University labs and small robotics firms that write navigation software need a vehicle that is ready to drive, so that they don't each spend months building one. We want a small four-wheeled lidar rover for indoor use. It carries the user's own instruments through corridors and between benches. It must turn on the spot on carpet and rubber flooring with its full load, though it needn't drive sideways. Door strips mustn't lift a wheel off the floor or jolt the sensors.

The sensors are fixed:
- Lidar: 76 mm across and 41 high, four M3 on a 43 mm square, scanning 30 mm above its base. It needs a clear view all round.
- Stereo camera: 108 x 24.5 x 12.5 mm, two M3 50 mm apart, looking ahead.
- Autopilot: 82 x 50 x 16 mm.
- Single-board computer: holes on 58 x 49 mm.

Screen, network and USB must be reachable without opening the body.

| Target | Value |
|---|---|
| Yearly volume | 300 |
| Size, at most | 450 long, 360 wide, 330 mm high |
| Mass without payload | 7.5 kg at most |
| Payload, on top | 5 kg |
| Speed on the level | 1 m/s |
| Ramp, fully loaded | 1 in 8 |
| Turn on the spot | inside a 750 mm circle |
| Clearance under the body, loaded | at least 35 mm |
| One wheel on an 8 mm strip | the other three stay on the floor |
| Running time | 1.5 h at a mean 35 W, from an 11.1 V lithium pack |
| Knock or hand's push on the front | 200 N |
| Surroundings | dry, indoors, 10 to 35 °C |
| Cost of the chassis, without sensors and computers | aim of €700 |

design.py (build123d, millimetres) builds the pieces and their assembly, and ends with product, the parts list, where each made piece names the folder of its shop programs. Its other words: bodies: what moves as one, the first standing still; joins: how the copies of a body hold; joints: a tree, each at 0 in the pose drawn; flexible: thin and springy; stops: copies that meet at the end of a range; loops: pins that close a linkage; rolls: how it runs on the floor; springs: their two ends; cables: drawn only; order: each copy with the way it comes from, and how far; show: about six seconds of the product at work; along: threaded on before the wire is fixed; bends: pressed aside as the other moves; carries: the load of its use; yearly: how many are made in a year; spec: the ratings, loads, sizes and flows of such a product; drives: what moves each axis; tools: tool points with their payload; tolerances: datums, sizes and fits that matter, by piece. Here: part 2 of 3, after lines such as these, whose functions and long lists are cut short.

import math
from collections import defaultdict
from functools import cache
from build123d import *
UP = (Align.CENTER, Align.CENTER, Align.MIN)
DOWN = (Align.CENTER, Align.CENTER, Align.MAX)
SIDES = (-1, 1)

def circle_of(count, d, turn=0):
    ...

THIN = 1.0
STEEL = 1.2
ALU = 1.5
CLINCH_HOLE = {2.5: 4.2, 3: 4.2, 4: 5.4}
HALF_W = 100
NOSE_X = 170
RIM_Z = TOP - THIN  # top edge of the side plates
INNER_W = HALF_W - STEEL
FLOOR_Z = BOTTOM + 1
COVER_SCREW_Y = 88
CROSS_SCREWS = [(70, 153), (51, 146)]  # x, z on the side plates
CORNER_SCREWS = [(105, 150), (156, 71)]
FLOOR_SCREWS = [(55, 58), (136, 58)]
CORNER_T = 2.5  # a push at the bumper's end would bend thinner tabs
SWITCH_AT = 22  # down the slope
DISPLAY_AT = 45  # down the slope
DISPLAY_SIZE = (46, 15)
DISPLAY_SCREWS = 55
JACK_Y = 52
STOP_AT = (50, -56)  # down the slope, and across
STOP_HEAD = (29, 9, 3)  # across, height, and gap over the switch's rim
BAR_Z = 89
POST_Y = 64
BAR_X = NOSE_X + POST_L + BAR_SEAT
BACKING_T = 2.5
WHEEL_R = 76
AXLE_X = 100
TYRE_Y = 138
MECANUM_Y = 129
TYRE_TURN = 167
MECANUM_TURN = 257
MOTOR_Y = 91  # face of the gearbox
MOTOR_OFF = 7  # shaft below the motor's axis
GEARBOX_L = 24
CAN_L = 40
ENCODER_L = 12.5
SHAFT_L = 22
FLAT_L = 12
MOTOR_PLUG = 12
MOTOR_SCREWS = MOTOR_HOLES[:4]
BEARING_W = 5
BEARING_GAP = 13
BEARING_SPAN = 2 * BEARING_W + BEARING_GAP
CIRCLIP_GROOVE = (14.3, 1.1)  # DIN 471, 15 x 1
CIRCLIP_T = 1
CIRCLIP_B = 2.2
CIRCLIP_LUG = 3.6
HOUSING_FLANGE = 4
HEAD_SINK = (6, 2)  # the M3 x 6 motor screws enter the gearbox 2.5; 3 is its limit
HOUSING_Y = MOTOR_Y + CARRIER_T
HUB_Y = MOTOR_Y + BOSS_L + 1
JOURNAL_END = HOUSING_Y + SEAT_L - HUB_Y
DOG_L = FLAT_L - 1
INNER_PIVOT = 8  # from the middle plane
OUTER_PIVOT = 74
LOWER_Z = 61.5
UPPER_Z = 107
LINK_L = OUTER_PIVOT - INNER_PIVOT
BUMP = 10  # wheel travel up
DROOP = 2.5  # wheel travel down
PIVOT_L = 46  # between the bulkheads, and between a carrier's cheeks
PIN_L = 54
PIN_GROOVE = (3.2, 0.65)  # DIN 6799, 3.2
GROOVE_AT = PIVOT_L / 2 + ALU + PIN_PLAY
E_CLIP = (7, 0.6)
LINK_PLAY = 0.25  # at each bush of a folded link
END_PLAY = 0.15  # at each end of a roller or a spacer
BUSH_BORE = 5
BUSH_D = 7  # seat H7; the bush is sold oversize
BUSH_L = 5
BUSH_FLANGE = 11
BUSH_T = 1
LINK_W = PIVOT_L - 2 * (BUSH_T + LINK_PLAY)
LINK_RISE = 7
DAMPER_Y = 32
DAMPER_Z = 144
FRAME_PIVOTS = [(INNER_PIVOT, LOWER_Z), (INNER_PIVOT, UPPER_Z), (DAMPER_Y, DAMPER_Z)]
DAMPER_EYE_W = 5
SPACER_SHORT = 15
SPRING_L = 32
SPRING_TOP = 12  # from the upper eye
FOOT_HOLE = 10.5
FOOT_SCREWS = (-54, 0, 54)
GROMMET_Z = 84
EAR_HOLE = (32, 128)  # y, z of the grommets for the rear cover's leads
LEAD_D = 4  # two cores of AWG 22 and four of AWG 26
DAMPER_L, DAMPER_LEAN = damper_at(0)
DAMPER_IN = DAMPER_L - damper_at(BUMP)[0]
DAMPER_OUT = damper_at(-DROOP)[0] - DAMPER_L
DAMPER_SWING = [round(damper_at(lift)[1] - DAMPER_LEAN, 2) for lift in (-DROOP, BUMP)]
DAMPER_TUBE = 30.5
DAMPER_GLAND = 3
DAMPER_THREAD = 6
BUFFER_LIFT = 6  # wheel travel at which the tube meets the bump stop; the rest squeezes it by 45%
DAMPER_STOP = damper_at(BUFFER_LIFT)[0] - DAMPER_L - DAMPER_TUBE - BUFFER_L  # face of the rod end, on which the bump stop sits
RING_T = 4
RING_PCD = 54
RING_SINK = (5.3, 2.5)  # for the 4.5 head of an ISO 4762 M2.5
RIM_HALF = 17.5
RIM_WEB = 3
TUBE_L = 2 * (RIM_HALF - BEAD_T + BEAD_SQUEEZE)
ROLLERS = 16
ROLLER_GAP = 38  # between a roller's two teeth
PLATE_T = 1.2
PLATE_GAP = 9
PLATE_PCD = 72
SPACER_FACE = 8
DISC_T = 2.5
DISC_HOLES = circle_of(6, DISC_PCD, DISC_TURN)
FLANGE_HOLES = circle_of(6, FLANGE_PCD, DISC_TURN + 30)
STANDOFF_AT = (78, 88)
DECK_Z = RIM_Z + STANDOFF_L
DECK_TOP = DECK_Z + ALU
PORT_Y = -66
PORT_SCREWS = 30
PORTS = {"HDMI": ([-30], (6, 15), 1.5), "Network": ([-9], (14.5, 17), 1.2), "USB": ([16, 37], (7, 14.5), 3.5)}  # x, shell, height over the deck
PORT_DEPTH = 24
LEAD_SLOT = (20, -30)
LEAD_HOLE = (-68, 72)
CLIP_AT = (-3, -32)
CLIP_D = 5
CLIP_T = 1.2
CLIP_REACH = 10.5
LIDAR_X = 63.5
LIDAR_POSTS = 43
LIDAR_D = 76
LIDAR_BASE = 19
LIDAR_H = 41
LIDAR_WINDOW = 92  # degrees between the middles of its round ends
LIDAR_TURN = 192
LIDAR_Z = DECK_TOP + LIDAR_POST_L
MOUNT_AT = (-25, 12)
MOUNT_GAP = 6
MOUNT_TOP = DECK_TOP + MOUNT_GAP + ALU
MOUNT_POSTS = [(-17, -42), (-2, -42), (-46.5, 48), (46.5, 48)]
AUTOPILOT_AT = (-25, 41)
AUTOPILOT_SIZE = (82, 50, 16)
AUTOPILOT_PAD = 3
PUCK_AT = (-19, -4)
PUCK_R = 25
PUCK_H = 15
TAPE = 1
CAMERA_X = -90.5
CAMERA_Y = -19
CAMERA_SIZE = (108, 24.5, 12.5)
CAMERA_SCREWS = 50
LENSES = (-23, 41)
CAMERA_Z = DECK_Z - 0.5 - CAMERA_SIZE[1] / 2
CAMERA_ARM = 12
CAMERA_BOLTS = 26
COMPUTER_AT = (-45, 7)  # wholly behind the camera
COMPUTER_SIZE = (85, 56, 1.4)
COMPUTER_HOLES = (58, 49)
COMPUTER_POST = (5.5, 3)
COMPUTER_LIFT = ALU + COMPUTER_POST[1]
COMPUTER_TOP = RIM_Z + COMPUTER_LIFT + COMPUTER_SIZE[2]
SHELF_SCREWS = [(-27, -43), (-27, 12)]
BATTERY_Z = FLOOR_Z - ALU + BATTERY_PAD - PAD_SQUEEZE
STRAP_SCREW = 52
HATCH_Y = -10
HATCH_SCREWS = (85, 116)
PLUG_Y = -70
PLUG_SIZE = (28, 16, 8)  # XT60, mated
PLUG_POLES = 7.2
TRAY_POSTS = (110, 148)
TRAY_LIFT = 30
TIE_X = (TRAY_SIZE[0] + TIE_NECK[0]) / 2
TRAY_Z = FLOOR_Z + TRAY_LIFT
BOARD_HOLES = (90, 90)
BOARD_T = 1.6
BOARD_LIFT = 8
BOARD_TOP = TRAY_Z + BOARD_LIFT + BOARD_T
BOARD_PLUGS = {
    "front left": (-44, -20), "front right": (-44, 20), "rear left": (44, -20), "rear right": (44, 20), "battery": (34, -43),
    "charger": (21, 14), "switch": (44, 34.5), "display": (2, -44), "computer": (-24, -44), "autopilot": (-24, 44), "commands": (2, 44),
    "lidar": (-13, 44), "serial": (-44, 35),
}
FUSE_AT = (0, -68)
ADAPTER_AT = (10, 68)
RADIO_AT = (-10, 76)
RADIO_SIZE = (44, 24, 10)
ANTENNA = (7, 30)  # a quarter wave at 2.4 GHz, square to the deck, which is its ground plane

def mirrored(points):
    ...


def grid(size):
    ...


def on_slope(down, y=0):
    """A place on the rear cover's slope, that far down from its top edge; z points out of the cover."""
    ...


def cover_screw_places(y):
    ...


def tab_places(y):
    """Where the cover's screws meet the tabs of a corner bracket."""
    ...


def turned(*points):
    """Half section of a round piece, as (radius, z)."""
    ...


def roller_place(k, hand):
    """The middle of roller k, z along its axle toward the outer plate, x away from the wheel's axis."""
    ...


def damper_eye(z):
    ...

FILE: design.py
def make_damper_rod():
    piston, end = DAMPER_GLAND - DAMPER_TUBE + DAMPER_OUT, DAMPER_STOP - DAMPER_THREAD
    with BuildPart() as rod:
        revolve(turned((0, piston + 3), (3.5, piston + 3), (3.5, piston), (1.5, piston), (1.5, end + 0.3), (1.2, end), (0, end)), axis=Axis.Z)
    return rod.part


def make_damper_rod_end():
    seat = -SPRING_TOP - SPRING_L
    line = [(0, DAMPER_STOP), (4.7, DAMPER_STOP), (4.7, seat), (7.5, seat), (7.5, seat - 1.5), (2.2, seat - 3), (2.2, 3.5 - DAMPER_L), (0, 3.5 - DAMPER_L)]
    with BuildPart() as end:
        revolve(turned(*line), axis=Axis.Z)
        add(damper_eye(-DAMPER_L))
        with Locations((0, 0, DAMPER_STOP)):
            Hole(1.5, DAMPER_THREAD + 1)
    return end.part


def make_lidar_base():
    with BuildPart() as base:
        Cylinder(LIDAR_D / 2, LIDAR_BASE, align=UP)
        fillet(base.edges().filter_by(GeomType.CIRCLE), 0.8)
        with Locations(Pos(3 - LIDAR_D / 2, -3, 4.5) * Rot(0, -90, 0)):
            Cylinder(4, 6, align=UP)
            Cylinder(3.2, 8, align=UP)  # the lead's ribbed boot
            with Locations((0, 0, 7)):
                Cylinder(3.8, 1, align=UP)
        with Locations((0, 0, LIDAR_BASE)):
            Hole(15.03, 8)
        with Locations(grid((LIDAR_POSTS, LIDAR_POSTS))):
            Cylinder(1.5, 4, align=UP, mode=Mode.SUBTRACT)
    return base.part


def make_lidar_head():
    """x points out of the middle of its window."""
    r, low, scan = LIDAR_D / 2 - 1.2, LIDAR_BASE + 0.6, LIDAR_BASE + 11.5
    with BuildPart() as head:
        with BuildSketch(Plane.XZ) as section:
            Polygon((0, LIDAR_BASE - 8), (15, LIDAR_BASE - 8), (15, low), (r, low), (r - 1.4, LIDAR_H), (0, LIDAR_H), align=None)
            fillet(section.vertices().group_by(Axis.Y)[-1].sort_by(Axis.X)[-1], 8.5)
        revolve(axis=Axis.Z)
        with BuildPart(mode=Mode.SUBTRACT):  # the window, with its bevelled rim
            with BuildSketch(Plane.XZ.rotated((0, 0, -LIDAR_WINDOW / 2))):
                Polygon((r - 5, scan - 3.5), (r + 1, scan - 7.5), (r + 1, scan + 7.5), (r - 5, scan + 3.5), align=None)
            revolve(axis=Axis.Z, revolution_arc=LIDAR_WINDOW)
            with Locations(*[Rot(0, 0, side * LIDAR_WINDOW / 2) * Pos(r - 5, 0, scan) * Rot(0, 90, 0) for side in SIDES]):
                Cone(3.4, 7.4, 6, align=UP)
            Cylinder(r - 3.2, 3 * LIDAR_H, mode=Mode.SUBTRACT)
        with BuildSketch(Plane.YZ.offset(18)):
            with Locations((-16, scan)):
                SlotOverall(12, 7)
            with Locations((15, scan)):
                SlotOverall(21, 7.5)
        extrude(amount=r, mode=Mode.SUBTRACT)
    return head.part


def make_camera():
    """z points ahead, out of the glass."""
    w, h, depth = CAMERA_SIZE
    with BuildPart() as case:
        with BuildSketch():
            RectangleRounded(w, h, 5)
        extrude(amount=-depth)
        fillet(case.edges().group_by(Axis.Z)[0], 3)
        chamfer(case.edges().group_by(Axis.Z)[-1], 0.5)
        with BuildSketch():
            RectangleRounded(w - 3, h - 3, 3.5)
        extrude(amount=-1.5, mode=Mode.SUBTRACT)
        with BuildSketch(Plane.XY.offset(-4)):  # seam between frame and back
            Rectangle(w + 1, h + 1)
            RectangleRounded(w - 0.8, h - 0.8, 4.6, mode=Mode.SUBTRACT)
        extrude(amount=0.6, mode=Mode.SUBTRACT)
        with Locations((0, 0, -depth)), GridLocations(CAMERA_SCREWS, 0, 2, 1):
            Cylinder(1.5, 5.5, align=UP, mode=Mode.SUBTRACT)
    return case.part


def make_camera_glass():
    with BuildPart() as glass:
        with BuildSketch():
            RectangleRounded(CAMERA_SIZE[0] - 3, CAMERA_SIZE[1] - 3, 3.5)
            with Locations(*[(x, 0) for x in LENSES]):
                Circle(9, mode=Mode.SUBTRACT)
        extrude(amount=-1.5)
    return glass.part


def make_camera_lens():
    with BuildPart() as lens:
        revolve(turned((0, -1.5), (9, -1.5), (9, 0), (8, 0), (5, -0.7), (4.6, -0.1), (3.6, -0.1), (3.2, -0.7), (1.6, -0.1), (0, 0.1)), axis=Axis.Z)
    return lens.part


def make_camera_plug():
    with BuildPart() as plug:
        with BuildSketch():
            RectangleRounded(21, 15, 3, align=(Align.MAX, Align.CENTER))
        extrude(amount=4, both=True)
    return plug.part


# Sockets on the autopilot's top: x, y, length across
AUTOPILOT_SOCKETS = [(-33, 12, 10), (-33, -2, 7), (-34, -16, 7), (-24, -15, 10), (-13, 16, 9), (-12, -17, 9), (-3, 16, 9), (-2, -17, 8), (7, 16, 8), (6, 0, 7), (8, -15, 10), (17, 8, 11), (17, -8, 8)]
AUTOPILOT_BOARD = (58, 43, 1)


def make_autopilot():
    length, width, height = AUTOPILOT_SIZE
    x, y = length / 2, width / 2
    half = [(x, y - 3), (x - 3, y), (x - 16, y), (x - 24, y - 2.5), (24 - x, y - 2.5), (16 - x, y), (4 - x, y), (-x, y - 4)]
    with BuildPart() as case:
        with BuildSketch() as outline:
            Polygon(*half, *[(u, -v) for u, v in half[::-1]], align=None)
            fillet(outline.vertices(), 4)
        extrude(amount=height)
        chamfer(case.edges().group_by(Axis.Z)[-1], 1)
        with BuildSketch(Plane.XY.offset(height)):
            for u, v, across in AUTOPILOT_SOCKETS:
                with Locations((u, v)):
                    Rectangle(4, across)
        extrude(amount=-4, mode=Mode.SUBTRACT)
        with Locations((-8, 0, height - 4)):
            Box(*AUTOPILOT_BOARD, align=DOWN, mode=Mode.SUBTRACT)
        with Locations((-22, 1, height)):
            Hole(4, 0.6)
        with Locations((x, 0, height / 2)):
            Box(12, 41, 9, mode=Mode.SUBTRACT)  # servo rail
        with Locations((x, 4 - y + 4, height / 2)):
            Box(18, 5, 7.6)  # the plug of the command lead
        with Locations((-x, 0, height - 4.5)):
            Box(6, 13, 1.4, mode=Mode.SUBTRACT)  # card slot
        with Locations(*[Pos(u, 2.5 - y, height / 2) * Rot(90, 0, 0) for u in (-10, 12)]):
            Cylinder(1.3, 3, mode=Mode.SUBTRACT)  # reset buttons
        with BuildSketch(Plane.XY.offset(1.5)):  # seam between base and lid
            Rectangle(length + 1, width + 1)
            add(offset(outline.sketch, -0.4, mode=Mode.PRIVATE), mode=Mode.SUBTRACT)
        extrude(amount=0.5, mode=Mode.SUBTRACT)
    return case.part


def make_autopilot_sockets():
    """The sockets on their board, which lies inside the case."""
    with BuildPart() as sockets:
        with BuildSketch(Plane.XY.offset(AUTOPILOT_SIZE[2])):
            for u, v, across in AUTOPILOT_SOCKETS:
                with Locations((u, v)):
                    Rectangle(4, across)
                    Rectangle(2.4, across - 1.6, mode=Mode.SUBTRACT)
        extrude(amount=-4)
        with Locations((-8, 0, AUTOPILOT_SIZE[2] - 4)):
            Box(*AUTOPILOT_BOARD, align=DOWN)
    return sockets.part


def make_satellite_puck():
    with BuildPart() as puck:
        with BuildSketch():
            RegularPolygon(PUCK_R, 6)
        extrude(amount=PUCK_H)
        chamfer(puck.edges().group_by(Axis.Z)[0], 1.5)
        chamfer(puck.edges().group_by(Axis.Z)[-1], 1)
        with BuildSketch(Plane.XY.offset(PUCK_H)):  # the lines between its facets
            for turn in (0, 60, 120):
                Rectangle(2 * PUCK_R, 0.8, rotation=turn)
            with PolarLocations(PUCK_R * 0.43, 6, 30):
                Rectangle(0.6, PUCK_R * 1.45)
        extrude(amount=-0.3, mode=Mode.SUBTRACT)
        with BuildSketch(Plane.XY.offset(3)):  # seam between base and lid
            Circle(PUCK_R + 1)
            RegularPolygon(PUCK_R - 0.4, 6, mode=Mode.SUBTRACT)
        extrude(amount=0.5, mode=Mode.SUBTRACT)
        with Locations(Rot(0, 0, 210) * Pos(PUCK_R * math.cos(math.radians(30)), 8, 5.5)):
            Box(1.6, 3.5, 1.8, mode=Mode.SUBTRACT)  # lamp window
    return puck.part


def make_port_body(kind):
    """The moulded end of a panel lead, which hangs under the deck."""
    shell = PORTS[kind][1]
    with BuildPart() as body:
        with BuildSketch():
            SlotCenterToCenter(PORT_SCREWS, 9, rotation=90)
        extrude(amount=-6)
        with BuildSketch():
            RectangleRounded(shell[0] + 4, shell[1] + 4, 2)
        extrude(amount=-PORT_DEPTH)
        with GridLocations(0, PORT_SCREWS, 1, 2):
            Hole(1.5, 6)
        add(make_port_shell(kind), mode=Mode.SUBTRACT)
    return body.part


def make_port_shell(kind):
    _, (x, y), proud = PORTS[kind]
    height = ALU + proud
    with BuildPart() as shell:
        with BuildSketch() as outline:
            Rectangle(x, y)
            if kind == "HDMI":
                chamfer(outline.vertices().group_by(Axis.X)[0], 2)
            fillet(outline.vertices(), 0.6)
            if kind == "Network":
                with Locations((1, 0)):
                    Rectangle(7.5, 12, mode=Mode.SUBTRACT)
                with Locations((-3.5, 0)):
                    Rectangle(4, 6, mode=Mode.SUBTRACT)
            else:
                offset(outline.sketch, -0.6, mode=Mode.SUBTRACT)
                with Locations((0.6, 0)):
                    Rectangle(1.4, y - 0.6)
        extrude(amount=height, both=True)
        with Locations((0, 0, -height)):
            Box(x + 1.6, y + 1.6, 0.6, align=DOWN)  # its foot in the moulding
    return shell.part


def make_computer():
    """The board lies about the middle of its four holes."""
    with BuildPart() as board:
        with BuildSketch():
            with Locations((10, 0)):
                RectangleRounded(*COMPUTER_SIZE[:2], 3)
            with Locations(grid(COMPUTER_HOLES)):
                Circle(1.35, mode=Mode.SUBTRACT)
        extrude(amount=COMPUTER_SIZE[2])
    return board.part


def make_computer_block(length, width, height, fins=0):
    with BuildPart() as block:
        Box(length, width, height, align=UP)
        if fins:
            with Locations((0, 0, 1.5)), GridLocations(0, width / fins, 1, fins - 1):
                Box(length, width / fins / 2, height, align=UP, mode=Mode.SUBTRACT)
    return block.part


def make_case(size, corner=2):
    with BuildPart() as case:
        Box(*size, align=UP)
        fillet(case.edges().filter_by(Axis.Y), corner)
    return case.part


def make_radio():
    """It hangs under the deck, so that its right-angle antenna points down."""
    d, length = ANTENNA
    with BuildPart() as radio:
        add(make_case(RADIO_SIZE))
        with Locations(Pos(RADIO_SIZE[0] / 2, 0, RADIO_SIZE[2] / 2) * Rot(0, 90, 0)):
            Cylinder(3, 12, align=UP)
        with Locations((RADIO_SIZE[0] / 2 + 12, 0, 1)):
            Cylinder(d / 2, RADIO_SIZE[2] / 2 + length, align=UP)
        fillet(radio.edges().sort_by(Axis.Z)[-1], 2)
    return radio.part


PANEL_PUSH_BUTTON_BARREL = 16  # barrel thread, major diameter
PANEL_PUSH_BUTTON_HEAD = 18  # head diameter
PANEL_PUSH_BUTTON_HEAD_H = 2  # head height
PANEL_PUSH_BUTTON_BUTTON = 12  # button diameter
PANEL_PUSH_BUTTON_RAISE = 0.3  # how far the button stands above the head
PANEL_PUSH_BUTTON_TRAVEL = 2.5  # button travel
PANEL_PUSH_BUTTON_THREAD_L = 15  # threaded length behind the panel's front
PANEL_PUSH_BUTTON_DEPTH = 26  # depth behind the panel's front, without the tabs
PANEL_PUSH_BUTTON_TABS = [[-4.0, 0], [0, 0], [4.0, 0]]  # tabs' places, x and y
PANEL_PUSH_BUTTON_TAB_L = 7  # tab length
PANEL_PUSH_BUTTON_NUT = 18  # nut across flats
PANEL_PUSH_BUTTON_PANEL = 2  # panel thickness for which the nut is drawn
PANEL_PUSH_BUTTON_RING = []  # diameter of the light ring, on lit sizes


def make_panel_push_button_body():
    with BuildPart() as body:
        with Locations((0, 0, PANEL_PUSH_BUTTON_HEAD_H / 2)):
            Cylinder(PANEL_PUSH_BUTTON_HEAD / 2, PANEL_PUSH_BUTTON_HEAD_H)
        chamfer(body.edges().sort_by(Axis.Z)[-1], 0.8)
        with Locations((0, 0, -PANEL_PUSH_BUTTON_THREAD_L / 2)):
            Cylinder(PANEL_PUSH_BUTTON_BARREL / 2, PANEL_PUSH_BUTTON_THREAD_L)
        with Locations((0, 0, -PANEL_PUSH_BUTTON_DEPTH / 2)):
            Cylinder(PANEL_PUSH_BUTTON_BARREL / 2 - 1, PANEL_PUSH_BUTTON_DEPTH)  # plastic switch block
        with Locations(*[(x, y, -PANEL_PUSH_BUTTON_DEPTH - PANEL_PUSH_BUTTON_TAB_L / 2) for x, y in PANEL_PUSH_BUTTON_TABS]):
            Box(0.5, 2.2 if PANEL_PUSH_BUTTON_BARREL < 14 else 2.8, PANEL_PUSH_BUTTON_TAB_L)
        with Locations(*[Location((x, y, -PANEL_PUSH_BUTTON_DEPTH - PANEL_PUSH_BUTTON_TAB_L + 2), (0, 90, 0)) for x, y in PANEL_PUSH_BUTTON_TABS]):
            Cylinder(0.6, 1, mode=Mode.SUBTRACT)
        for ring in PANEL_PUSH_BUTTON_RING:  # light ring round the button
            with Locations((0, 0, PANEL_PUSH_BUTTON_HEAD_H)):
                Cylinder(ring / 2, 0.5, mode=Mode.SUBTRACT)
        with Locations((0, 0, PANEL_PUSH_BUTTON_HEAD_H - 2.6 - PANEL_PUSH_BUTTON_TRAVEL)):
            Cylinder(PANEL_PUSH_BUTTON_BUTTON / 2 + 0.1, 9, align=(Align.CENTER, Align.CENTER, Align.MIN), mode=Mode.SUBTRACT)
    return body.part


def make_panel_push_button_button():
    with BuildPart() as button:
        with Locations((0, 0, PANEL_PUSH_BUTTON_HEAD_H - 2.5)):
            Cylinder(PANEL_PUSH_BUTTON_BUTTON / 2, 2.5 + PANEL_PUSH_BUTTON_RAISE, align=(Align.CENTER, Align.CENTER, Align.MIN))
        fillet(button.edges().sort_by(Axis.Z)[-1], 0.25)
    return button.part


def make_panel_push_button_nut():
    with BuildPart() as nut:
        with BuildSketch(Plane.XY.offset(-PANEL_PUSH_BUTTON_PANEL)):
            RegularPolygon(PANEL_PUSH_BUTTON_NUT / 2, 6, major_radius=False)
            Circle(PANEL_PUSH_BUTTON_BARREL / 2 + 0.04, mode=Mode.SUBTRACT)
        extrude(amount=-3)
    return nut.part


def make_stop_button():
    """A mushroom head on a stem that fits the push button's body."""
    across, height, gap = STOP_HEAD
    with BuildPart() as button:
        with Locations((0, 0, PANEL_PUSH_BUTTON_HEAD_H - 2.5)):
            Cylinder(PANEL_PUSH_BUTTON_BUTTON / 2, 2.5 + gap, align=UP)
        with Locations((0, 0, PANEL_PUSH_BUTTON_HEAD_H + gap)):
            Cylinder(across / 2, height, align=UP)
        fillet(button.edges().sort_by(Axis.Z)[-1], 3)
    return button.part


DC_PANEL_SOCKET_PIN = 2.45  # centre pin
DC_PANEL_SOCKET_MOUTH = 6.3  # opening for the plug
DC_PANEL_SOCKET_FLANGE = 13.8  # flange diameter
DC_PANEL_SOCKET_FLANGE_H = 2  # flange height
DC_PANEL_SOCKET_NECK = 12  # major diameter of the neck's thread
DC_PANEL_SOCKET_FLATS = 11  # across the neck's two flats
DC_PANEL_SOCKET_LEN = 14  # neck length behind the panel's front
DC_PANEL_SOCKET_DEEP = 10  # depth that the plug enters
DC_PANEL_SOCKET_PANEL = 2  # panel thickness as drawn
DC_PANEL_SOCKET_NUT = 14  # nut, across flats
DC_PANEL_SOCKET_NUT_H = 4.3  # nut height
DC_PANEL_SOCKET_TAGS = [[0, 0], [0, -4], [0, 4]]  # solder tags, as [x, y]: centre pin, sleeve, switch
DC_PANEL_SOCKET_TAG = [2.2, 0.4, 4.5]  # tag: width, thickness, length


def make_dc_panel_socket_body():
    with BuildPart() as body:
        Cylinder(DC_PANEL_SOCKET_NECK / 2, DC_PANEL_SOCKET_LEN, align=(Align.CENTER, Align.CENTER, Align.MAX))
        Box(DC_PANEL_SOCKET_NECK, DC_PANEL_SOCKET_FLATS, 2 * DC_PANEL_SOCKET_LEN, mode=Mode.INTERSECT)  # two flats keep it from turning
        Cylinder(DC_PANEL_SOCKET_FLANGE / 2, DC_PANEL_SOCKET_FLANGE_H, align=(Align.CENTER, Align.CENTER, Align.MIN))
        chamfer(body.edges().group_by(Axis.Z)[-1], 0.5)
        with Locations((0, 0, DC_PANEL_SOCKET_FLANGE_H)):
            Cylinder(DC_PANEL_SOCKET_MOUTH / 2, DC_PANEL_SOCKET_DEEP, align=(Align.CENTER, Align.CENTER, Align.MAX), mode=Mode.SUBTRACT)
    return body.part


def make_dc_panel_socket_metal():
    wide, thick, long = DC_PANEL_SOCKET_TAG
    with BuildPart() as metal:
        with Locations((0, 0, DC_PANEL_SOCKET_FLANGE_H - DC_PANEL_SOCKET_DEEP)):
            Cylinder(DC_PANEL_SOCKET_PIN / 2, DC_PANEL_SOCKET_DEEP - 1, align=(Align.CENTER, Align.CENTER, Align.MIN))
        fillet(metal.edges().group_by(Axis.Z)[-1], 0.3 * DC_PANEL_SOCKET_PIN)
        for x, y in DC_PANEL_SOCKET_TAGS:
            with Locations((x, y, -DC_PANEL_SOCKET_LEN - long / 2)):
                Box(wide, thick, long)
            with Locations(Location((x, y, -DC_PANEL_SOCKET_LEN - 0.65 * long), (90, 0, 0))):
                Cylinder(0.28 * wide, 2, mode=Mode.SUBTRACT)  # wire eye
    return metal.part


def make_dc_panel_socket_nut():
    with BuildPart() as nut:
        with BuildSketch(Plane.XY.offset(-DC_PANEL_SOCKET_PANEL)):
            RegularPolygon(DC_PANEL_SOCKET_NUT / 2, 6, major_radius=False, rotation=30)
            Circle(DC_PANEL_SOCKET_NECK / 2 + 0.02, mode=Mode.SUBTRACT)
        extrude(amount=-DC_PANEL_SOCKET_NUT_H)
    return nut.part


def make_voltage_display():
    with BuildPart() as display:
        with BuildSketch():
            RectangleRounded(DISPLAY_SIZE[1], DISPLAY_SIZE[0], 2)
        extrude(amount=THIN + 0.3)
        with BuildSketch():
            RectangleRounded(DISPLAY_SIZE[1] + 5, DISPLAY_SCREWS + 7, 2)
        extrude(amount=-6)
        with GridLocations(0, DISPLAY_SCREWS, 1, 2):
            Hole(1.25, 6)
    return display.part


# Standard parts


def shank(d, length):
    with BuildPart() as rod:
        Cylinder(d / 2, length, align=DOWN)
        chamfer(rod.edges().sort_by(Axis.Z)[0], 0.12 * d)
    return rod.part


def key_socket(z, af, depth):
    with BuildPart() as socket:
        with BuildSketch(Plane.XY.offset(z)):
            RegularPolygon(af / 2, 6, major_radius=False)
        extrude(amount=-depth)
    return socket.part


def domed_head(d, height, rim, top):
    with BuildSketch(Plane.XZ) as section:
        with BuildLine():
            Polyline((top / 2, height), (0, height), (0, 0), (d / 2, 0), (d / 2, rim))
            RadiusArc((d / 2, rim), (top / 2, height), -0.62 * d)
        make_face()
    return section.sketch


def make_pan_screw(d, length):
    head, height = {2.5: (5, 2.1), 3: (5.6, 2.4), 4: (8, 3.1)}[d]
    with BuildPart() as screw:
        revolve(domed_head(head, height, 0.42 * height, 0.4 * head), axis=Axis.Z)
        add(shank(d, length))
        with BuildSketch(Plane.XY.offset(height)):
            Rectangle(0.55 * head, 0.12 * head)
            Rectangle(0.12 * head, 0.55 * head)
        extrude(amount=-0.6 * height, mode=Mode.SUBTRACT)
    return screw.part


def make_button_screw(d, length):
    head, height, key = 1.9 * d, 0.55 * d, 2
    with BuildPart() as screw:
        revolve(domed_head(head, height, 0.15 * height, 0.5 * head), axis=Axis.Z)
        add(shank(d, length))
        add(key_socket(height, key, 0.65 * height), mode=Mode.SUBTRACT)
    return screw.part


def make_cap_screw(d, length):
    head, key = {2.5: (4.5, 2), 3: (5.5, 2.5), 4: (7, 3)}[d]
    with BuildPart() as screw:
        Cylinder(head / 2, d, align=UP)
        chamfer(screw.edges().sort_by(Axis.Z)[-1], 0.08 * d)
        add(shank(d, length))
        add(key_socket(d, key, 0.55 * d), mode=Mode.SUBTRACT)
    return screw.part


def make_countersunk_screw(d, length):
    with BuildPart() as screw:
        revolve(turned((0, 0), (1.12 * d, 0), (d / 2, -0.62 * d), (0, -0.62 * d)), axis=Axis.Z)
        add(shank(d, length))
        add(key_socket(0, 2, 1.3), mode=Mode.SUBTRACT)
    return screw.part


def make_circlip():
    """DIN 471, on the floor of its groove."""
    inner, gap, wide, hole = CIRCLIP_GROOVE[0] / 2, 3.3, 3.4, 1.7
    across = (gap + wide) / 2
    with BuildPart() as ring:
        with BuildSketch() as flat:
            with Locations((0, 0.2 * CIRCLIP_B)):
                Circle(inner + 0.8 * CIRCLIP_B)
            with Locations(mirrored([(across, -0.6 * inner)])):
                Rectangle(wide, inner + CIRCLIP_LUG, align=(Align.CENTER, Align.MAX))
            Circle(inner + CIRCLIP_LUG, mode=Mode.INTERSECT)
            Circle(inner, mode=Mode.SUBTRACT)
            Rectangle(gap, inner + 2 * CIRCLIP_LUG, align=(Align.CENTER, Align.MAX), mode=Mode.SUBTRACT)
            fillet(flat.vertices(), 0.3)
            with Locations(mirrored([(across, -math.sqrt((inner + CIRCLIP_LUG - hole) ** 2 - across**2))])):
                Circle(hole / 2, mode=Mode.SUBTRACT)
        extrude(amount=CIRCLIP_T)
    return ring.part


def make_e_clip():
    """DIN 6799, open toward +x."""
    d, t = E_CLIP
    with BuildPart() as clip:
        with BuildSketch():
            Circle(d / 2)
            Circle(PIN_GROOVE[0] / 2, mode=Mode.SUBTRACT)
            Rectangle(d, 0.85 * PIN_GROOVE[0], align=(Align.MIN, Align.CENTER), mode=Mode.SUBTRACT)
            with Locations((-0.7, -1.5), (-0.7, 1.5)):
                Circle(0.9, mode=Mode.SUBTRACT)
        extrude(amount=t)
    return clip.part


def make_laminate_standoff():
    """Its knurled shank lies in the plate, under z = 0."""
    with BuildPart() as standoff:
        Cylinder(COMPUTER_POST[0] / 2, COMPUTER_POST[1], align=UP)
        Cylinder(CLINCH_HOLE[2.5] / 2, ALU, align=DOWN)
        Hole(1.25)
    return standoff.part


def make_nut(d, af, height, collar=0.0):
    with BuildPart() as nut:
        with BuildSketch():
            RegularPolygon(af / 2, 6, major_radius=False)
        extrude(amount=height)
        if collar:
            with Locations((0, 0, height)):
                Cone(af / 2 - 0.15, af / 2 - 0.55, collar, align=UP)
        Hole(d / 2)
    return nut.part


def make_clinch_nut(d):
    body, height = {3: (6.3, 1.5), 4: (7.9, 2)}[d]
    with BuildPart() as nut:
        Cylinder(body / 2, height, align=UP)
        Cylinder(CLINCH_HOLE[d] / 2, 0.9, align=DOWN)
        Hole(d / 2)
    return nut.part


def make_standoff(length, stud=0):
    """M3, 5.5 across flats: tapped from both ends, or with a stud on top."""
    with BuildPart() as standoff:
        Cylinder(0.59 * 5.5, length, align=UP)
        chamfer(standoff.edges().filter_by(GeomType.CIRCLE), 0.08 * 5.5)
        with BuildSketch():
            RegularPolygon(5.5 / 2, 6, major_radius=False, rotation=30)
        extrude(amount=length, mode=Mode.INTERSECT)
        Cylinder(1.5, min(8, length - 1), align=UP, mode=Mode.SUBTRACT)
        with Locations((0, 0, length)):
            if stud:
                Cylinder(1.5, stud, align=UP)
            else:
                Cylinder(1.5, 8, align=DOWN, mode=Mode.SUBTRACT)
    return standoff.part


def make_flanged_bush():
    bore, r, end = BUSH_BORE / 2, BUSH_D / 2, BUSH_T - BUSH_L
    with BuildPart() as bush:
        revolve(turned((bore, end), (r - 0.3, end), (r, end + 0.5), (r, 0), (BUSH_FLANGE / 2, 0), (BUSH_FLANGE / 2, BUSH_T), (bore + 0.3, BUSH_T), (bore, BUSH_T - 0.3)), axis=Axis.Z)
    return bush.part


def make_grommet(length, width, wall, lip, lip_t):
    """For a round or oval hole in sheet that lies under z = 0."""
    shape = lambda grow, mode=Mode.ADD: SlotOverall(length + 2 * grow, width + 2 * grow, mode=mode) if length > width else Circle(width / 2 + grow, mode=mode)
    with BuildPart() as grommet:
        with BuildSketch(Plane.XY, Plane.XY.offset(-ALU - lip_t)):
            shape(lip)
        extrude(amount=lip_t)
        fillet(grommet.edges().group_by(Axis.Z)[0] + grommet.edges().group_by(Axis.Z)[-1], 0.4 * lip_t)
        with BuildSketch():
            shape(0)
        extrude(amount=-ALU)
        with BuildSketch():
            shape(-wall)
        extrude(amount=ALU + lip_t, both=True, mode=Mode.SUBTRACT)
    return grommet.part


def make_cable_clip():
    r = CLIP_D / 2 + CLIP_T
    with BuildPart() as clip:
        with BuildSketch(Plane.XZ):
            Rectangle(CLIP_REACH + 5, 2 * CLIP_T, align=(Align.MIN, Align.MIN))
            with Locations((0, r)):
                Circle(r)
                Circle(CLIP_D / 2, mode=Mode.SUBTRACT)
        extrude(amount=5, both=True)
        with Locations((CLIP_REACH, 0, 0)):
            Hole(2.2)
    return clip.part


def make_cable_tie():
    """Drawn tight round a tab of the tray, which lies under z = 0, and the two leads on it."""
    width, height = 2 * LEAD_D, LEAD_D + ALU
    with BuildPart() as tie:
        with BuildSketch(Plane.YZ):
            with Locations((0, height / 2 - ALU)):
                RectangleRounded(width + 2, height + 2, 1.6)
                RectangleRounded(width, height, 0.6, mode=Mode.SUBTRACT)
        extrude(amount=1.25, both=True)
        with Locations((0, 0, -ALU - 1)):
            Box(4.7, 5, 2.6, align=DOWN)
    return tie.part


# Where each copy stands, what it moves with, and how it goes in

places, bodies = defaultdict(list), defaultdict(list, frame=[])
joins, joints, loops, stops, bends, springs, drives, wheels, cables = ([] for _ in range(9))
BODY_SCREW, LONG_SCREW, SHORT_SCREW, BLACK_SCREW = (f"{kind} screw, thread lock" for kind in ("Body", "Long body", "Short", "Black"))
FLIP = Rot(180, 0, 0)
X, Y, Z, BACK = (1, 0, 0), (0, 1, 0), (0, 0, 1), (0, 0, -1)


def fit(piece, at, body="frame"):
    places[piece].append(at)
    bodies[body].append(f"{piece}-{len(places[piece])}")
    return bodies[body][-1]


def place_of(copy):
    piece, _, number = copy.rpartition("-")
    return places[piece][int(number) - 1]


def spot(at, point=(0, 0, 0)):
    return [round(v, 4) for v in (at * Pos(point)).position]


def way(at, along=Z):
    return [round(v, 6) for v in (at * Pos(along)).position - at.position]


def put(copies, along=Z, travel=25):
    """Steps for copies that each come from along, in their own axes."""
    ways = defaultdict(list)
    for copy in [copies] if isinstance(copies, str) else copies:
        ways[tuple(v + 0.0 for v in way(place_of(copy), along))].append(copy)
    return [{"put": names, "from": list(direction), "travel": travel} for direction, names in ways.items()]


def first(*copies):
    return [{"put": list(copies)}]


def aside(name, steps, direction, travel):
    """A group that is built on the bench and then comes from direction."""
    return [{"group": name, "steps": steps}, {"put": ["@" + name], "from": list(direction), "travel": travel}]


def pressed(piece, ats, into, body="frame"):
    # Bushes are pressed; clinch nuts swage the sheet into their groove, which isn't drawn
    copies = [fit(piece, at, body) for at in ats]
    joins.extend([copy, into, "press"] for copy in copies)
    return put(copies, travel=6)


def screws(piece, ats, body="frame", travel=12):
    return put([fit(piece, at, body) for at in ats], travel=travel)


def taped(pad_piece, at, thickness, on, unit):
    # The foam pad is self-adhesive on both faces, and no glue is applied
    tape, held = fit(pad_piece, at), fit(unit, at * Pos(0, 0, thickness))
    joins.extend([[tape, on, "glue"], [held, tape, "glue"]])
    return tape, held


def hinge(name, on, at, axis, **more):
    joints.append({"name": name, "type": "hinge", "on": on, "moves": name, "at": spot(at), "axis": axis, **more})


def cable(d, colour, *through):
    """through: points on the frame, or (body, point); at each point the cable heads midway between the legs before and after it."""
    stations = [p if isinstance(p[0], str) else ("frame", p) for p in through]
    points = [Vector(p) for _, p in stations]
    legs = [(b - a).normalized() for a, b in zip(points, points[1:])]
    headings = [(m + n).normalized() for m, n in zip(legs[:1] + legs, legs + legs[-1:])]
    cables.append({"d": d, "finish": colour, "through": [[body, [round(v, 3) for v in p], [round(v, 3) for v in h]] for (body, p), h in zip(stations, headings)]})


def pivot_pin(at, body):
    """The pin goes in along its axis, and a clip comes from above into each groove."""
    pin = fit("Pivot pin", at, body)
    clips = [fit("Pivot clip", at * Rot(turn, 0, 0) * Pos(0, 0, GROOVE_AT), body) for turn in (0, 180)]
    return put(pin, travel=PIN_L + 4) + put(clips, (-1, 0, 0), 8)

def suspension(name, sx, sy):
    """One corner: the gearmotor on its carrier, two links and the damper. Gives the steps and the wheel's axle."""
    corner = Pos(sx * AXLE_X, 0, 0) * Rot(0, 0, 90 - 90 * sy)
    axle = corner * Pos(0, 0, WHEEL_R) * Rot(-90, 0, 0)
    lower, upper, carrier, damper, rod, wheel = (f"{name} {part}" for part in ("lower link", "upper link", "carrier", "damper", "damper rod", "wheel"))
    pin = lambda v, z: corner * Pos(0, v, z) * Rot(0, 0, 90 - 90 * sx * sy) * Rot(0, 90, 0)
    swing = way(corner, X)

    face = axle * Pos(0, 0, MOTOR_Y)
    spin = Rot(0, 0, TYRE_TURN if sx < 0 else MECANUM_TURN)
    motor, shaft = fit("Gearmotor", face, carrier), fit("Gearmotor shaft", face * spin, wheel)
    encoder_at = face * Pos(0, -MOTOR_OFF, -GEARBOX_L - CAN_L) * Rot(0, 0, 90 * sx * sy)
    encoder = fit("Gearmotor encoder", encoder_at, carrier)
    housing_at = axle * Pos(0, 0, HOUSING_Y)
    hub_at = axle * spin * Pos(0, 0, HUB_Y)
    wheel_hub = fit("Front hub" if sx < 0 else "Rear hub", hub_at, wheel)
    inboard = hub_at * Pos(0, 0, JOURNAL_END - BEARING_SPAN)
    bearings = [[fit("Bearing outer ring", at, carrier), fit("Bearing inner ring", at, wheel)] for at in (inboard, inboard * Pos(0, 0, BEARING_W + BEARING_GAP))]
    joins.extend([inner, wheel_hub, "press"] for _, inner in bearings)
    bench = first(wheel_hub) + put(bearings[1], BACK, 30) + put(fit("Bearing spacer", inboard * Pos(0, 0, BEARING_W), wheel), BACK) + put(bearings[0], BACK, 12)
    bench += put(fit("Hub circlip", inboard * Pos(0, 0, -CIRCLIP_T), wheel), BACK, 6)
    bench += put(fit("Bearing housing", housing_at, carrier), travel=52) + put(fit("Pilot ring", housing_at, carrier), BACK, 12)
    steps = first(motor, shaft, encoder) + put(fit("Motor carrier", housing_at * FLIP, carrier), BACK, 45)
    dog = fit("Drive dog", face * spin * Pos(0, 0, SHAFT_L - (FLAT_L + DOG_L) / 2), wheel)
    joins.append([dog, shaft, "glue"])  # retaining compound keeps it from fretting on the flat
    steps += put(dog, travel=15) + aside(f"{name} hub", bench, way(axle), 25)
    steps += screws("Motor screw, thread lock", [housing_at * Pos(u, v, HOUSING_FLANGE - HEAD_SINK[1]) for u, v in MOTOR_SCREWS], carrier)

    for body, z, turn, up in ((lower, LOWER_Z, 0, -1), (upper, UPPER_Z, 180, 1)):
        at = corner * Pos(0, INNER_PIVOT, z + up * LINK_RISE) * Rot(0, 0, 90) * Rot(turn, 0, 0)
        link = fit("Link", at, body)
        bench = first(link) + pressed("Flanged bush", [at * Pos(x, side * LINK_W / 2, LINK_RISE) * Rot(-90 * side, 0, 0) for x in (0, LINK_L) for side in SIDES], link, body)
        if body == upper:
            top = corner * Pos(0, DAMPER_Y, DAMPER_Z) * Rot(DAMPER_LEAN, 0, 0)
            tube_copy, rod_copy, rod_end = fit("Damper body", top, damper), fit("Damper rod", top, rod), fit("Damper rod end", top, rod)
            spring = fit("Damper spring", top * Pos(0, 0, -SPRING_TOP - SPRING_L))
            buffer = fit("Bump stop", top * Pos(0, 0, DAMPER_STOP), rod)
            joins.append([buffer, rod_copy, "press"])
            coil_over = first(tube_copy, rod_copy) + put(buffer, BACK, 15) + put(spring, BACK, 40) + put(rod_end, BACK, 10)
            # A short slave pin holds the damper and its spacers in the link, until the pivot pin pushes it out
            bench += aside(f"{name} coil-over", coil_over, way(top), 30)
            bench += put([fit("Short damper spacer", pin(OUTER_PIVOT, z) * Pos(0, 0, side * (DAMPER_EYE_W + SPACER_SHORT + LINK_PLAY) / 2 - SPACER_SHORT / 2), carrier) for side in SIDES], Y)
            bench[-1]["from"] = way(corner, Y)
        steps += aside(body, bench, (0, 0, up), 30) + pivot_pin(pin(OUTER_PIVOT, z), carrier)
    steps = [{"group": f"{name} corner", "steps": steps}, {"put": [f"@{name} corner"], "path": [[0, 0, 11], [0, sy * 110, 0]]}]
    spacers = [pin(DAMPER_Y, DAMPER_Z) * Rot(t, 0, 0) * Pos(0, 0, DAMPER_EYE_W / 2 + END_PLAY) for t in (0, 180)]
    steps += put([fit("Long damper spacer", at) for at in spacers], (-1, 0, 0), 15)
    for v, z in FRAME_PIVOTS:
        steps += pivot_pin(pin(v, z), "frame")

    # The spring balances the rover's weight, and a wheel droops into a dip as well as when the rover is lifted
    hinge(lower, "frame", pin(INNER_PIVOT, LOWER_Z), swing, range=[-DROOP_ANGLE, BUMP_ANGLE], holds_by="load", lifted=True)
    hinge(carrier, lower, pin(OUTER_PIVOT, LOWER_Z), swing, range=[-BUMP_ANGLE, DROOP_ANGLE])
    hinge(upper, "frame", pin(INNER_PIVOT, UPPER_Z), swing, range=[-DROOP_ANGLE, BUMP_ANGLE])
    hinge(damper, "frame", top, swing, range=DAMPER_SWING)
    joints.append({"name": rod, "type": "slide", "on": damper, "moves": rod, "at": spot(top, (0, 0, -DAMPER_TUBE)), "axis": way(top), "range": [-DAMPER_OUT, DAMPER_IN]})
    hinge(wheel, carrier, inboard * Pos(0, 0, BEARING_SPAN / 2), [0, -1, 0])
    loops.extend({"between": [body, carrier], "at": spot(pin(OUTER_PIVOT, UPPER_Z)), "axis": swing} for body in (upper, rod))
    stops.extend({"joint": lower, "at": angle, "between": [tube_copy, end]} for angle, end in ((-DROOP_ANGLE, rod_copy), (BUFFER_ANGLE, buffer)))
    bends.append([buffer, tube_copy])
    springs.append({"copy": spring, "from": [damper, spot(top, (0, 0, -SPRING_TOP))], "to": [rod, spot(top, (0, 0, -SPRING_TOP - SPRING_L))]})
    drives.append({"joint": wheel, "by": [motor, shaft], "rated": 0.5, "peak": 1.15, "speed": 755, "brake": False})

    moving = [(carrier, spot(encoder_at, (0, bow - MOTOR_PLUG, -ENCODER_L - back))) for bow, back in ((0, 0), (3, 7.5), (11, 11.5))]
    tied = [(sx * x, sy * LEAD_D / 2, TRAY_Z + ALU + LEAD_D / 2) for x in (AXLE_X - PIVOT_L / 2, TIE_X + 2, TIE_X - 1)]
    arch = [(sx * x, sy * y, z) for x, y, z in ((58.5, 2, 85.6), (54.9, 2, 88.9), (52.8, 2, 94.3), (52.7, 2, 101), (52.7, 2.1, 106), (51.3, 4.7, 113), (48.3, 11, 116), (45.2, 17.4, 113))]
    cable(LEAD_D, "black rubber", *moving, *tied, *arch, *[(*BOARD_PLUGS[name], BOARD_TOP + lift) for lift in (15.5, 10, 0)])
    return steps, axle * spin


def tyred_wheel(name, axle, sy):
    body, at = f"{name} wheel", axle * Pos(0, 0, TYRE_Y)
    forward = at if sy < 0 else at * FLIP
    tyre = fit("Tyre", forward, body)
    steps = first(tyre) + put(fit("Tyre foam", forward, body), travel=50) + put(fit("Bead tube", at * Pos(0, 0, -TUBE_L / 2), body), travel=45)
    steps += put(fit("Rim", at, body), travel=45)
    steps += put([fit("Inner bead ring", at * FLIP * Pos(0, 0, RIM_HALF), body), fit("Outer bead ring", at * Pos(0, 0, RIM_HALF), body)])
    steps += screws("Bead screw, thread lock", [at * Pos(u, v, RIM_HALF + RING_T - RING_SINK[1]) for u, v in circle_of(6, RING_PCD)], body, 45)
    steps = aside(body, steps, way(at), 50)
    steps += screws("Wheel washer", [at * Pos(0, 0, RIM_WEB / 2)], body, 25) + screws("Wheel screw, thread lock", [at * Pos(0, 0, RIM_WEB / 2 + 0.8)], body, 30)
    wheels.append([body, tyre])
    return steps


def mecanum_wheel(name, axle, hand):
    body, at = f"{name} wheel", axle * Pos(0, 0, MECANUM_Y)
    plate, skin = "Right mecanum plate" if hand > 0 else "Left mecanum plate", PLATE_GAP / 2 + PLATE_T
    parts, treads = [fit("Plate spacer", at, body), fit(plate, at, body), fit(plate, at * FLIP, body)], []
    for u, v in circle_of(6, PLATE_PCD):
        parts += [fit("Plate screw", at * Pos(u, v, skin), body), fit("Lock nut", at * Pos(u, v, -skin) * FLIP, body)]
    for k in range(ROLLERS):
        roller, middle, seat = f"{name} roller {k + 1}", at * roller_place(k, hand), Pos(0, 0, ROLLER_GAP / 2 + PLATE_T)
        parts += [fit("Roller screw", middle * FLIP * seat, body), fit("Lock nut", middle * seat, body)]
        treads.append(fit("Roller", middle, roller))
        hinge(roller, body, middle, way(middle))
    steps = first(*parts, *treads)
    disc = at * Pos(0, 0, SPACER_FACE)
    steps += put(fit("Hub disc", disc, body)) + screws("Wheel screw, thread lock", [disc * Pos(*DISC_HOLES[k], DISC_T) for k in (0, 2, 3, 5)], body)
    steps = aside(body, steps, way(at), 45) + screws("Hub screw, thread lock", [disc * Pos(u, v, DISC_T) for u, v in FLANGE_HOLES], body)
    wheels.append([body, *treads])
    return steps


BUMP_ANGLE, BUFFER_ANGLE, DROOP_ANGLE = (round(math.degrees(math.asin(lift / LINK_L)), 2) for lift in (BUMP, BUFFER_LIFT, DROOP))
CORNERS = {"front left": (-1, -1), "front right": (-1, 1), "rear left": (1, -1), "rear right": (1, 1)}


def side_places(points, depth):
    """Places on both side plates, depth inside their outer faces; z points outward."""
    return [Pos(x, side * (HALF_W - depth), z) * Rot(-90 * side, 0, 0) for side in SIDES for x, z in points]


def chassis():
    """Floor, bulkheads and the four corners. Gives the steps and the axles."""
    floor = fit("Floor pan", Pos(0, 0, FLOOR_Z - ALU))
    steps = first(floor) + pressed("Clinch nut M4", [at * FLIP for at in side_places(mirrored(FLOOR_SCREWS), STEEL + ALU)], floor)
    steps += pressed("Clinch nut M3", [Pos(x, HATCH_Y + y, FLOOR_Z) for x, y in grid(HATCH_SCREWS)], floor)
    for sx in SIDES:
        for su in SIDES:
            at = Pos(sx * AXLE_X + su * PIVOT_L / 2, 0, FLOOR_Z) * Rot(0, 0, 90 * su) * Rot(90, 0, 0)
            wall = fit("Bulkhead", at)
            bench = first(wall) + pressed("Clinch nut M3", [at * Pos(v, ALU, FOOT_HOLE) * Rot(-90, 0, 0) for v in FOOT_SCREWS], wall)
            if su != sx:
                bench += put(fit("Grommet", at * Pos(0, GROMMET_Z - FLOOR_Z, ALU)), travel=8)
            if sx > 0:
                bench += put([fit("Small grommet", at * Pos(v, z - FLOOR_Z, ALU)) for v, z in mirrored([EAR_HOLE])], travel=8)
            steps += aside(wall.lower(), bench, Z, 20)
            steps += screws(SHORT_SCREW, [at * Pos(v, -ALU, FOOT_HOLE) * Rot(90, 0, 0) for v in FOOT_SCREWS])
    axles = {}
    for name, (sx, sy) in CORNERS.items():
        more, axles[name] = suspension(name, sx, sy)
        steps += more
    return steps, axles


def electrics():
    """Battery bracket, tray and control board."""
    strap = fit("Battery bracket", Pos(0, 0, FLOOR_Z))
    feet = [Pos(x, y, FLOOR_Z) for x, y in mirrored([(STRAP_SCREW, 0)])]
    steps = aside("battery bracket", first(strap) + pressed("Clinch nut M3", [at * Pos(0, 0, ALU) for at in feet], strap), Z, 30)
    posts = [Pos(x, y, FLOOR_Z) for x, y in grid(TRAY_POSTS)]
    steps += screws("Tray standoff", posts) + screws(SHORT_SCREW, [at * Pos(0, 0, -ALU) * FLIP for at in feet + posts])
    tray = fit("Board tray", Pos(0, 0, TRAY_Z))
    holes = [Pos(x, y, TRAY_Z) for x, y in grid(BOARD_HOLES)]
    bench = first(tray) + put([fit("Board standoff", at) for at in holes], BACK, 10)
    joins.extend([f"Board standoff-{k + 1}", tray, "press"] for k in range(len(holes)))
    bench += put(fit("Control board", Pos(0, 0, TRAY_Z + BOARD_LIFT))) + screws(SHORT_SCREW, [at * Pos(0, 0, BOARD_LIFT + BOARD_T) for at in holes])
    for unit, at in (("Fuse holder", FUSE_AT), ("Lidar adapter", ADAPTER_AT)):
        tape, held = taped("Tape pad", Pos(*at, TRAY_Z + ALU), TAPE, tray, unit)
        bench += put(tape) + put(held)
    steps += aside("board tray", bench, Z, 90) + screws(SHORT_SCREW, [at * Pos(0, 0, TRAY_LIFT + ALU) for at in posts])
    ties = [fit("Cable tie", Pos(side * TIE_X, 0, TRAY_Z + ALU)) for side in SIDES]
    joins.extend([tie, tray, "tie"] for tie in ties)  # drawn tight in their ratchets once the motor leads are laid
    return steps + [{"put": ties, "in_place": "tied"}]


def battery():
    """The battery and its plug lie on the hatch, and come out below with it."""
    at = Pos(0, HATCH_Y, FLOOR_Z - 2 * ALU)
    hatch, foam = fit("Battery hatch", at), fit("Battery pad", Pos(0, 0, FLOOR_Z - ALU))
    joins.append([foam, hatch, "glue"])  # self-adhesive, and drawn at its free thickness, which the battery squeezes by a third
    tape, plug = taped("Tape pad", Pos(0, PLUG_Y, FLOOR_Z - ALU), TAPE, hatch, "Battery plug")
    bench = first(hatch) + put([foam, tape]) + put([plug, fit("Battery", Pos(0, 0, BATTERY_Z))])
    return aside("battery", bench, BACK, 30) + screws(SHORT_SCREW, [at * Pos(x, y, 0) * FLIP for x, y in grid(HATCH_SCREWS)])


def bodywork():
    """Side plates, cross members, computer, covers and bumpers."""
    steps = put([fit("Side plate", Pos(0, side * HALF_W, 0) * Rot(0, 0, 90 - 90 * side) * Rot(90, 0, 0)) for side in SIDES], BACK, 45)
    steps += screws(BODY_SCREW, side_places(mirrored(FLOOR_SCREWS), 0))
    shelf = Pos(*COMPUTER_AT, RIM_Z)
    shelf_screws = [shelf * Pos(x, y, 0) for x, y in SHELF_SCREWS]
    for sx, end in ((-1, "front"), (1, "rear")):
        turn = Rot(0, 0, 90 - 90 * sx)
        member = fit("Cross member", turn * Pos(0, 0, RIM_Z) * FLIP)
        nuts = [turn * at * FLIP for at in side_places(CROSS_SCREWS, 2 * STEEL)]
        bench = first(member) + pressed("Clinch nut M4", nuts, member)
        if sx < 0:
            bench += pressed("Clinch nut M3", [at * Pos(0, 0, -STEEL) * FLIP for at in shelf_screws], member)
        posts = [turn * Pos(STANDOFF_AT[0], side * STANDOFF_AT[1], RIM_Z) for side in SIDES]
        bench += screws("Deck standoff", posts) + screws(SHORT_SCREW, [at * Pos(0, 0, -STEEL) * FLIP for at in posts])
        steps += [{"group": f"{end} cross member", "steps": bench}, {"put": [f"@{end} cross member"], "path": [[sx * 22, 0, 0], [0, 0, 40]]}]
        steps += screws(BODY_SCREW, [turn * at for at in side_places(CROSS_SCREWS, 0)])
        for side, piece, nuts in zip(SIDES, ("Mirrored corner bracket", "Corner bracket"), (slice(0, 2), slice(2, 4))):
            bracket = fit(piece, turn * Pos(0, side * INNER_W, 0) * Rot(0, 0, 90 - 90 * side) * Rot(90, 0, 0))
            seats = [at * FLIP for at in side_places(CORNER_SCREWS, STEEL + CORNER_T)[nuts]] + [at * FLIP * Pos(0, 0, CORNER_T) for at in tab_places(side * COVER_SCREW_Y)]
            steps += aside(bracket.lower(), first(bracket) + pressed("Clinch nut M4", [turn * at for at in seats], bracket), (sx, 0, 0), 80)
        steps += screws(BODY_SCREW, [turn * at for at in side_places(CORNER_SCREWS, 0)])

        shell = fit(f"{end.title()} cover", turn)
        seats = [turn * Pos(NOSE_X, side * POST_Y, BAR_Z) * Rot(0, 90, 0) for side in SIDES]
        bench = first(shell) + screws("Bumper post", seats) + put(fit("Bumper bar", turn * Pos(BAR_X, 0, BAR_Z) * Rot(0, -90, 0) * Rot(0, 0, 90)), BACK)
        bench += put(fit("Bumper backing", turn * Pos(NOSE_X - THIN, 0, BAR_Z) * Rot(0, 0, -90) * Rot(90, 0, 0)))
        bench += screws("Bumper screw, thread lock", [at * Pos(0, 0, -THIN - BACKING_T) * FLIP for at in seats], travel=32)
        if sx > 0:
            switch, jack = on_slope(SWITCH_AT) * Rot(0, 0, 90), on_slope(DISPLAY_AT, JACK_Y)
            bench += put([fit("Start switch", switch), fit("Start button", switch, "start button")], travel=36) + put(fit("Switch nut", switch * Pos(0, 0, PANEL_PUSH_BUTTON_PANEL - THIN)), BACK, 34)
            joints.append({"name": "start button", "type": "slide", "on": "frame", "moves": "start button", "at": spot(switch), "axis": way(switch, BACK), "range": [0, PANEL_PUSH_BUTTON_TRAVEL]})
            stop = on_slope(*STOP_AT)
            bench += put([fit("Stop switch", stop), fit("Stop button", stop, "stop button")], travel=36) + put(fit("Stop nut", stop * Pos(0, 0, PANEL_PUSH_BUTTON_PANEL - THIN)), BACK, 34)
            joints.append({"name": "stop button", "type": "slide", "on": "frame", "moves": "stop button", "at": spot(stop), "axis": way(stop, BACK), "range": [0, PANEL_PUSH_BUTTON_TRAVEL]})
            bench += put([fit("Charging socket", jack), fit("Socket contacts", jack)]) + put(fit("Socket nut", jack * Pos(0, 0, DC_PANEL_SOCKET_PANEL - THIN)), BACK)
            bench += put(fit("Voltage display", on_slope(DISPLAY_AT) * Pos(0, 0, -THIN)), BACK, 10)
            bench += screws("Display screw, nylon patch", [on_slope(DISPLAY_AT, side * DISPLAY_SCREWS / 2) for side in SIDES])
        steps += aside(f"{end} cover", bench, (sx, 0, 0), 90)
        for side in SIDES:
            *short, nose = (turn * at for at in cover_screw_places(side * COVER_SCREW_Y))
            steps += screws(BODY_SCREW, short) + screws(LONG_SCREW, [nose])

    bracket = fit("Computer bracket", shelf)
    holes = [shelf * Pos(x, y, 0) for x, y in grid(COMPUTER_HOLES)]
    bench = first(bracket) + pressed("Computer standoff", [at * Pos(0, 0, ALU) for at in holes], bracket)
    steps += aside("computer bracket", bench, Z, 45) + screws(BLACK_SCREW, [at * Pos(0, 0, ALU) for at in shelf_screws])
    top = Pos(*COMPUTER_AT, COMPUTER_TOP)
    parts = [fit("Computer", shelf * Pos(0, 0, COMPUTER_LIFT)), fit("Computer heat sink", top * Pos(-3, 3, 0)), fit("Computer header", top * Pos(0, 24.5, 0))]
    parts += [fit("Computer socket", top * Pos(44, y, 0)) for y in (-19, -1, 17.5)] + [fit("Computer plug", top * Pos(x, -25, 0)) for x in (-20, -6.5, 7)]
    parts.append(fit("Computer ribbon socket", top * Pos(-28.5, 0, 0)))
    joins.extend([part, parts[0], "glue" if "heat sink" in part else "solder"] for part in parts[1:])
    return steps + put(parts, travel=45) + screws("Small screw, thread lock", [top * Pos(x, y, 0) for x, y in grid(COMPUTER_HOLES)])


def deck_with_sensors():
    deck = fit("Deck", Pos(0, 0, DECK_Z))
    clip = Pos(*CLIP_AT, DECK_Z) * Rot(0, 0, 90) * FLIP
    steps = first(deck) + pressed("Clinch nut M4", [clip * Pos(CLIP_REACH, 0, -ALU) * FLIP], deck)
    steps += put([fit("Slot grommet", Pos(*LEAD_SLOT, DECK_TOP)), fit("Small grommet", Pos(*LEAD_HOLE, DECK_TOP))], travel=8)
    steps += put(fit("Cable clip", clip)) + screws(LONG_SCREW, [clip * Pos(CLIP_REACH, 0, 2 * CLIP_T)])
    for kind, (row, _, _) in PORTS.items():
        for x in row:
            at = Pos(x, PORT_Y, DECK_Z)
            steps += put([fit(f"{kind} socket", at), fit(f"{kind} socket shell", at)], BACK, 10)
            steps += screws(SHORT_SCREW, [at * Pos(0, side * PORT_SCREWS / 2, ALU) for side in SIDES])

    front = Pos(CAMERA_X, CAMERA_Y, CAMERA_Z) * Rot(0, 0, -90) * Rot(90, 0, 0)
    arm = Pos(CAMERA_X + CAMERA_SIZE[2], CAMERA_Y, DECK_Z) * FLIP
    bracket = fit("Camera bracket", arm)
    bolts = [arm * Pos(CAMERA_ARM, side * CAMERA_BOLTS / 2, 0) for side in SIDES]
    camera = [fit("Camera", front), fit("Camera glass", front), *[fit("Camera lens", front * Pos(x, 0, 0)) for x in LENSES]]
    camera.append(fit("Camera plug", front * Pos(-CAMERA_SIZE[0] / 2, 1, -CAMERA_SIZE[2] / 2)))
    bench = first(bracket) + pressed("Clinch nut M3", [at * Pos(0, 0, ALU) for at in bolts], bracket) + put(camera)
    bench += screws(SHORT_SCREW, [front * Pos(side * CAMERA_SCREWS / 2, 0, -CAMERA_SIZE[2] - ALU) * FLIP for side in SIDES])
    steps += aside("camera", bench, BACK, 20) + screws(BLACK_SCREW, [at * FLIP * Pos(0, 0, ALU) for at in bolts])

    mount = Pos(*MOUNT_AT, DECK_TOP)
    posts = [mount * Pos(x, y, 0) for x, y in MOUNT_POSTS]
    steps += screws("Plate standoff", posts) + screws(BLACK_SCREW, [at * Pos(0, 0, -ALU) * FLIP for at in posts])
    plate = fit("Autopilot plate", mount * Pos(0, 0, MOUNT_GAP))
    steps += put(plate) + screws("Black nut, thread lock", [at * Pos(0, 0, MOUNT_GAP + ALU) for at in posts])
    tape, autopilot = taped("Autopilot pad", Pos(*AUTOPILOT_AT, MOUNT_TOP), AUTOPILOT_PAD, plate, "Autopilot")
    steps += put(tape) + put([autopilot, fit("Autopilot sockets", place_of(autopilot))])
    for unit, at, on in (("Satellite puck", Pos(*PUCK_AT, MOUNT_TOP), plate), ("Radio", Pos(*RADIO_AT, DECK_Z) * FLIP, deck)):
        tape, held = taped("Tape pad", at, TAPE, on, unit)
        steps += put(tape) + put(held)

    lidar = Pos(LIDAR_X, 0, LIDAR_Z)
    posts = [Pos(LIDAR_X + x, y, DECK_TOP) for x, y in grid((LIDAR_POSTS, LIDAR_POSTS))]
    base, head = fit("Lidar base", lidar), fit("Lidar head", lidar * Rot(0, 0, LIDAR_TURN), "lidar")
    steps += screws("Lidar post", posts) + put([base, head]) + screws("Lidar screw, nylon patch", [at * Pos(0, 0, -ALU) * FLIP for at in posts], travel=62)
    hinge("lidar", "frame", lidar * Pos(0, 0, LIDAR_BASE - 4), list(Z))
    drives.append({"joint": "lidar", "by": [base, head], "rated": 0.005, "peak": 0.015, "speed": 3600, "brake": False})  # its built-in motor, torques estimated
    return aside("deck", steps, Z, 60) + screws(SHORT_SCREW, [Pos(x, y, DECK_TOP) for x, y in grid((2 * STANDOFF_AT[0], 2 * STANDOFF_AT[1]))])


order, axles = chassis()
order += electrics() + bodywork() + deck_with_sensors() + battery()
for corner_name, (end_x, side_y) in CORNERS.items():
    order += (tyred_wheel if end_x < 0 else mecanum_wheel)(corner_name, axles[corner_name], side_y)

# Rails: 11.1 V (12.6 full) from the battery through its plug and the 15 A fuse to the control board, about 14 A at most;
#   there a MOSFET switches it, and the start switch carries only the gate's current;
#   the charging socket takes a 12.6 V 2 A lithium charger, and reaches the battery ahead of the MOSFET through a resettable fuse,
#   a cut-off at about 13.6 V and a blocking diode, so that its pin is dead and a wrong or reversed supply is kept out;
#   5 V 5 A from the board's converter to the computer (3 A, with the camera on its USB), the lidar adapter (1.5 A at the start)
#   and the autopilot (0.5 A, with puck and radio), each on a plug of its own;
#   3.3 V 0.2 A from the board's regulator to its controller and the four encoders.
# Each wheel motor has a DRV8871 bridge limited to 2.9 A (1.15 N m) and a resettable fuse of 2 A 16 V, which holds the rated current on the warm board
#   and opens in a stall, as the bridge beside it heats it; its encoder has two timer inputs, on the same six-core lead.
# The lidar's motor is driven in its base, by way of the adapter. The autopilot commands the board by pulse widths, and reads
#   the pack's voltage on the third wire of its supply. A serial lead gives the computer wheel counts, stalls and the pack's voltage.
# There is no brake. The stop button's contact, closed until it is pressed, is in series with the start switch, and either cuts the drives.
# The controller's firmware is no part of this design.
# No two sockets on the board are alike, but for the four motors', which have one pin-out; so no lead fits where it would do harm.
# A cable that is drawn as one holds all cores of its plug, and the small plugs at its ends are left out
RED, DARK = "#b01c2c rubber", "black rubber"
plug_at = lambda name, dx=0: [(BOARD_PLUGS[name][0] + dx, BOARD_PLUGS[name][1], BOARD_TOP + lift) for lift in (11, 0)]
socket_at = lambda k, dy=0: (AUTOPILOT_AT[0] + AUTOPILOT_SOCKETS[k][0], AUTOPILOT_AT[1] + AUTOPILOT_SOCKETS[k][1] + dy, MOUNT_TOP + AUTOPILOT_PAD + AUTOPILOT_SIZE[2] - 3)
switch_tag = lambda y: spot(on_slope(SWITCH_AT), (0, y, -PANEL_PUSH_BUTTON_DEPTH - PANEL_PUSH_BUTTON_TAB_L))
through_ears = lambda y: [(AXLE_X + side * (PIVOT_L / 2 + reach), y, EAR_HOLE[1]) for side, reach in ((1, 3), (1, -3), (-1, -3), (-1, 4))]
on_computer = lambda x, y, z: (COMPUTER_AT[0] + x, COMPUTER_AT[1] + y, COMPUTER_TOP + z)
pole = lambda end, side: (end * PLUG_SIZE[0] / 2, PLUG_Y + side * PLUG_POLES / 2, FLOOR_Z - ALU + TAPE + PLUG_SIZE[2] / 2)


def twin(d, apart, *through):
    """A red and a black wire side by side."""
    for colour, side in zip((RED, DARK), SIDES):
        cable(d, colour, *[tuple(Vector(p) + Vector(apart) * (side / 2)) for p in through])


# Battery, plug and fuse, with slack to lower the hatch and to lift the tray
cable(3.4, RED, (-31, -56, 60), (-30.5, -62, 59), (-25, -71, 56), pole(-1, -1))
cable(3.4, DARK, (-25, -56, 60), (-24.5, -59.5, 59), (-20.5, -64.5, 56), pole(-1, 1))
cable(3.4, RED, pole(1, -1), (22, -74.5, 56), (28.5, -81, 60), (26, -88.5, 66), (17, -92, 69), (-16, -92, 69), (-34, -91, 82), (-40, -79, 92), (-31, -68.5, 92),
      (-18, -68, 91.5))
cable(4, RED, (18, -68, 91.5), (26, -70.5, 94), (32, -78, 105), (33, -82, 130), (31.5, -84.5, 165), (37.5, -84, 178), (47, -78.5, 181), (53, -70, 174.5),
      (53, -63, 155), (52, -61, 134), (41, -52, 119), (33, -45, 111.5), *plug_at("battery", -2.5))
cable(3.4, DARK, pole(1, 1), (30, -68, 57), (43, -79, 64), (46, -88, 78), (46, -87, 96), (46, -77, 112), (44, -60, 113.5), (38, -47, 110), *plug_at("battery", 2.5))

# Start switch, charging socket and display: sheathed leads, which grommets keep above the links; each unplugs at the board, so the rear cover comes off
cable(3, DARK, switch_tag(2), (105, 9, 123), (98, 21, 126), (89, 29, 128), *through_ears(EAR_HOLE[0] - 1.7)[2:], (60, 31.5, 125), (48, 34, 114), *plug_at("switch"))
cable(3, DARK, switch_tag(-2), (115, -2.5, 119.8), (123.7, -6, 119.2), (131, -14, 117), (136, -27, 112), (136.5, -40, 107),
      spot(on_slope(*STOP_AT), (2, 0, -PANEL_PUSH_BUTTON_DEPTH - PANEL_PUSH_BUTTON_TAB_L)))  # from the start switch to the stop button; it stays on the cover
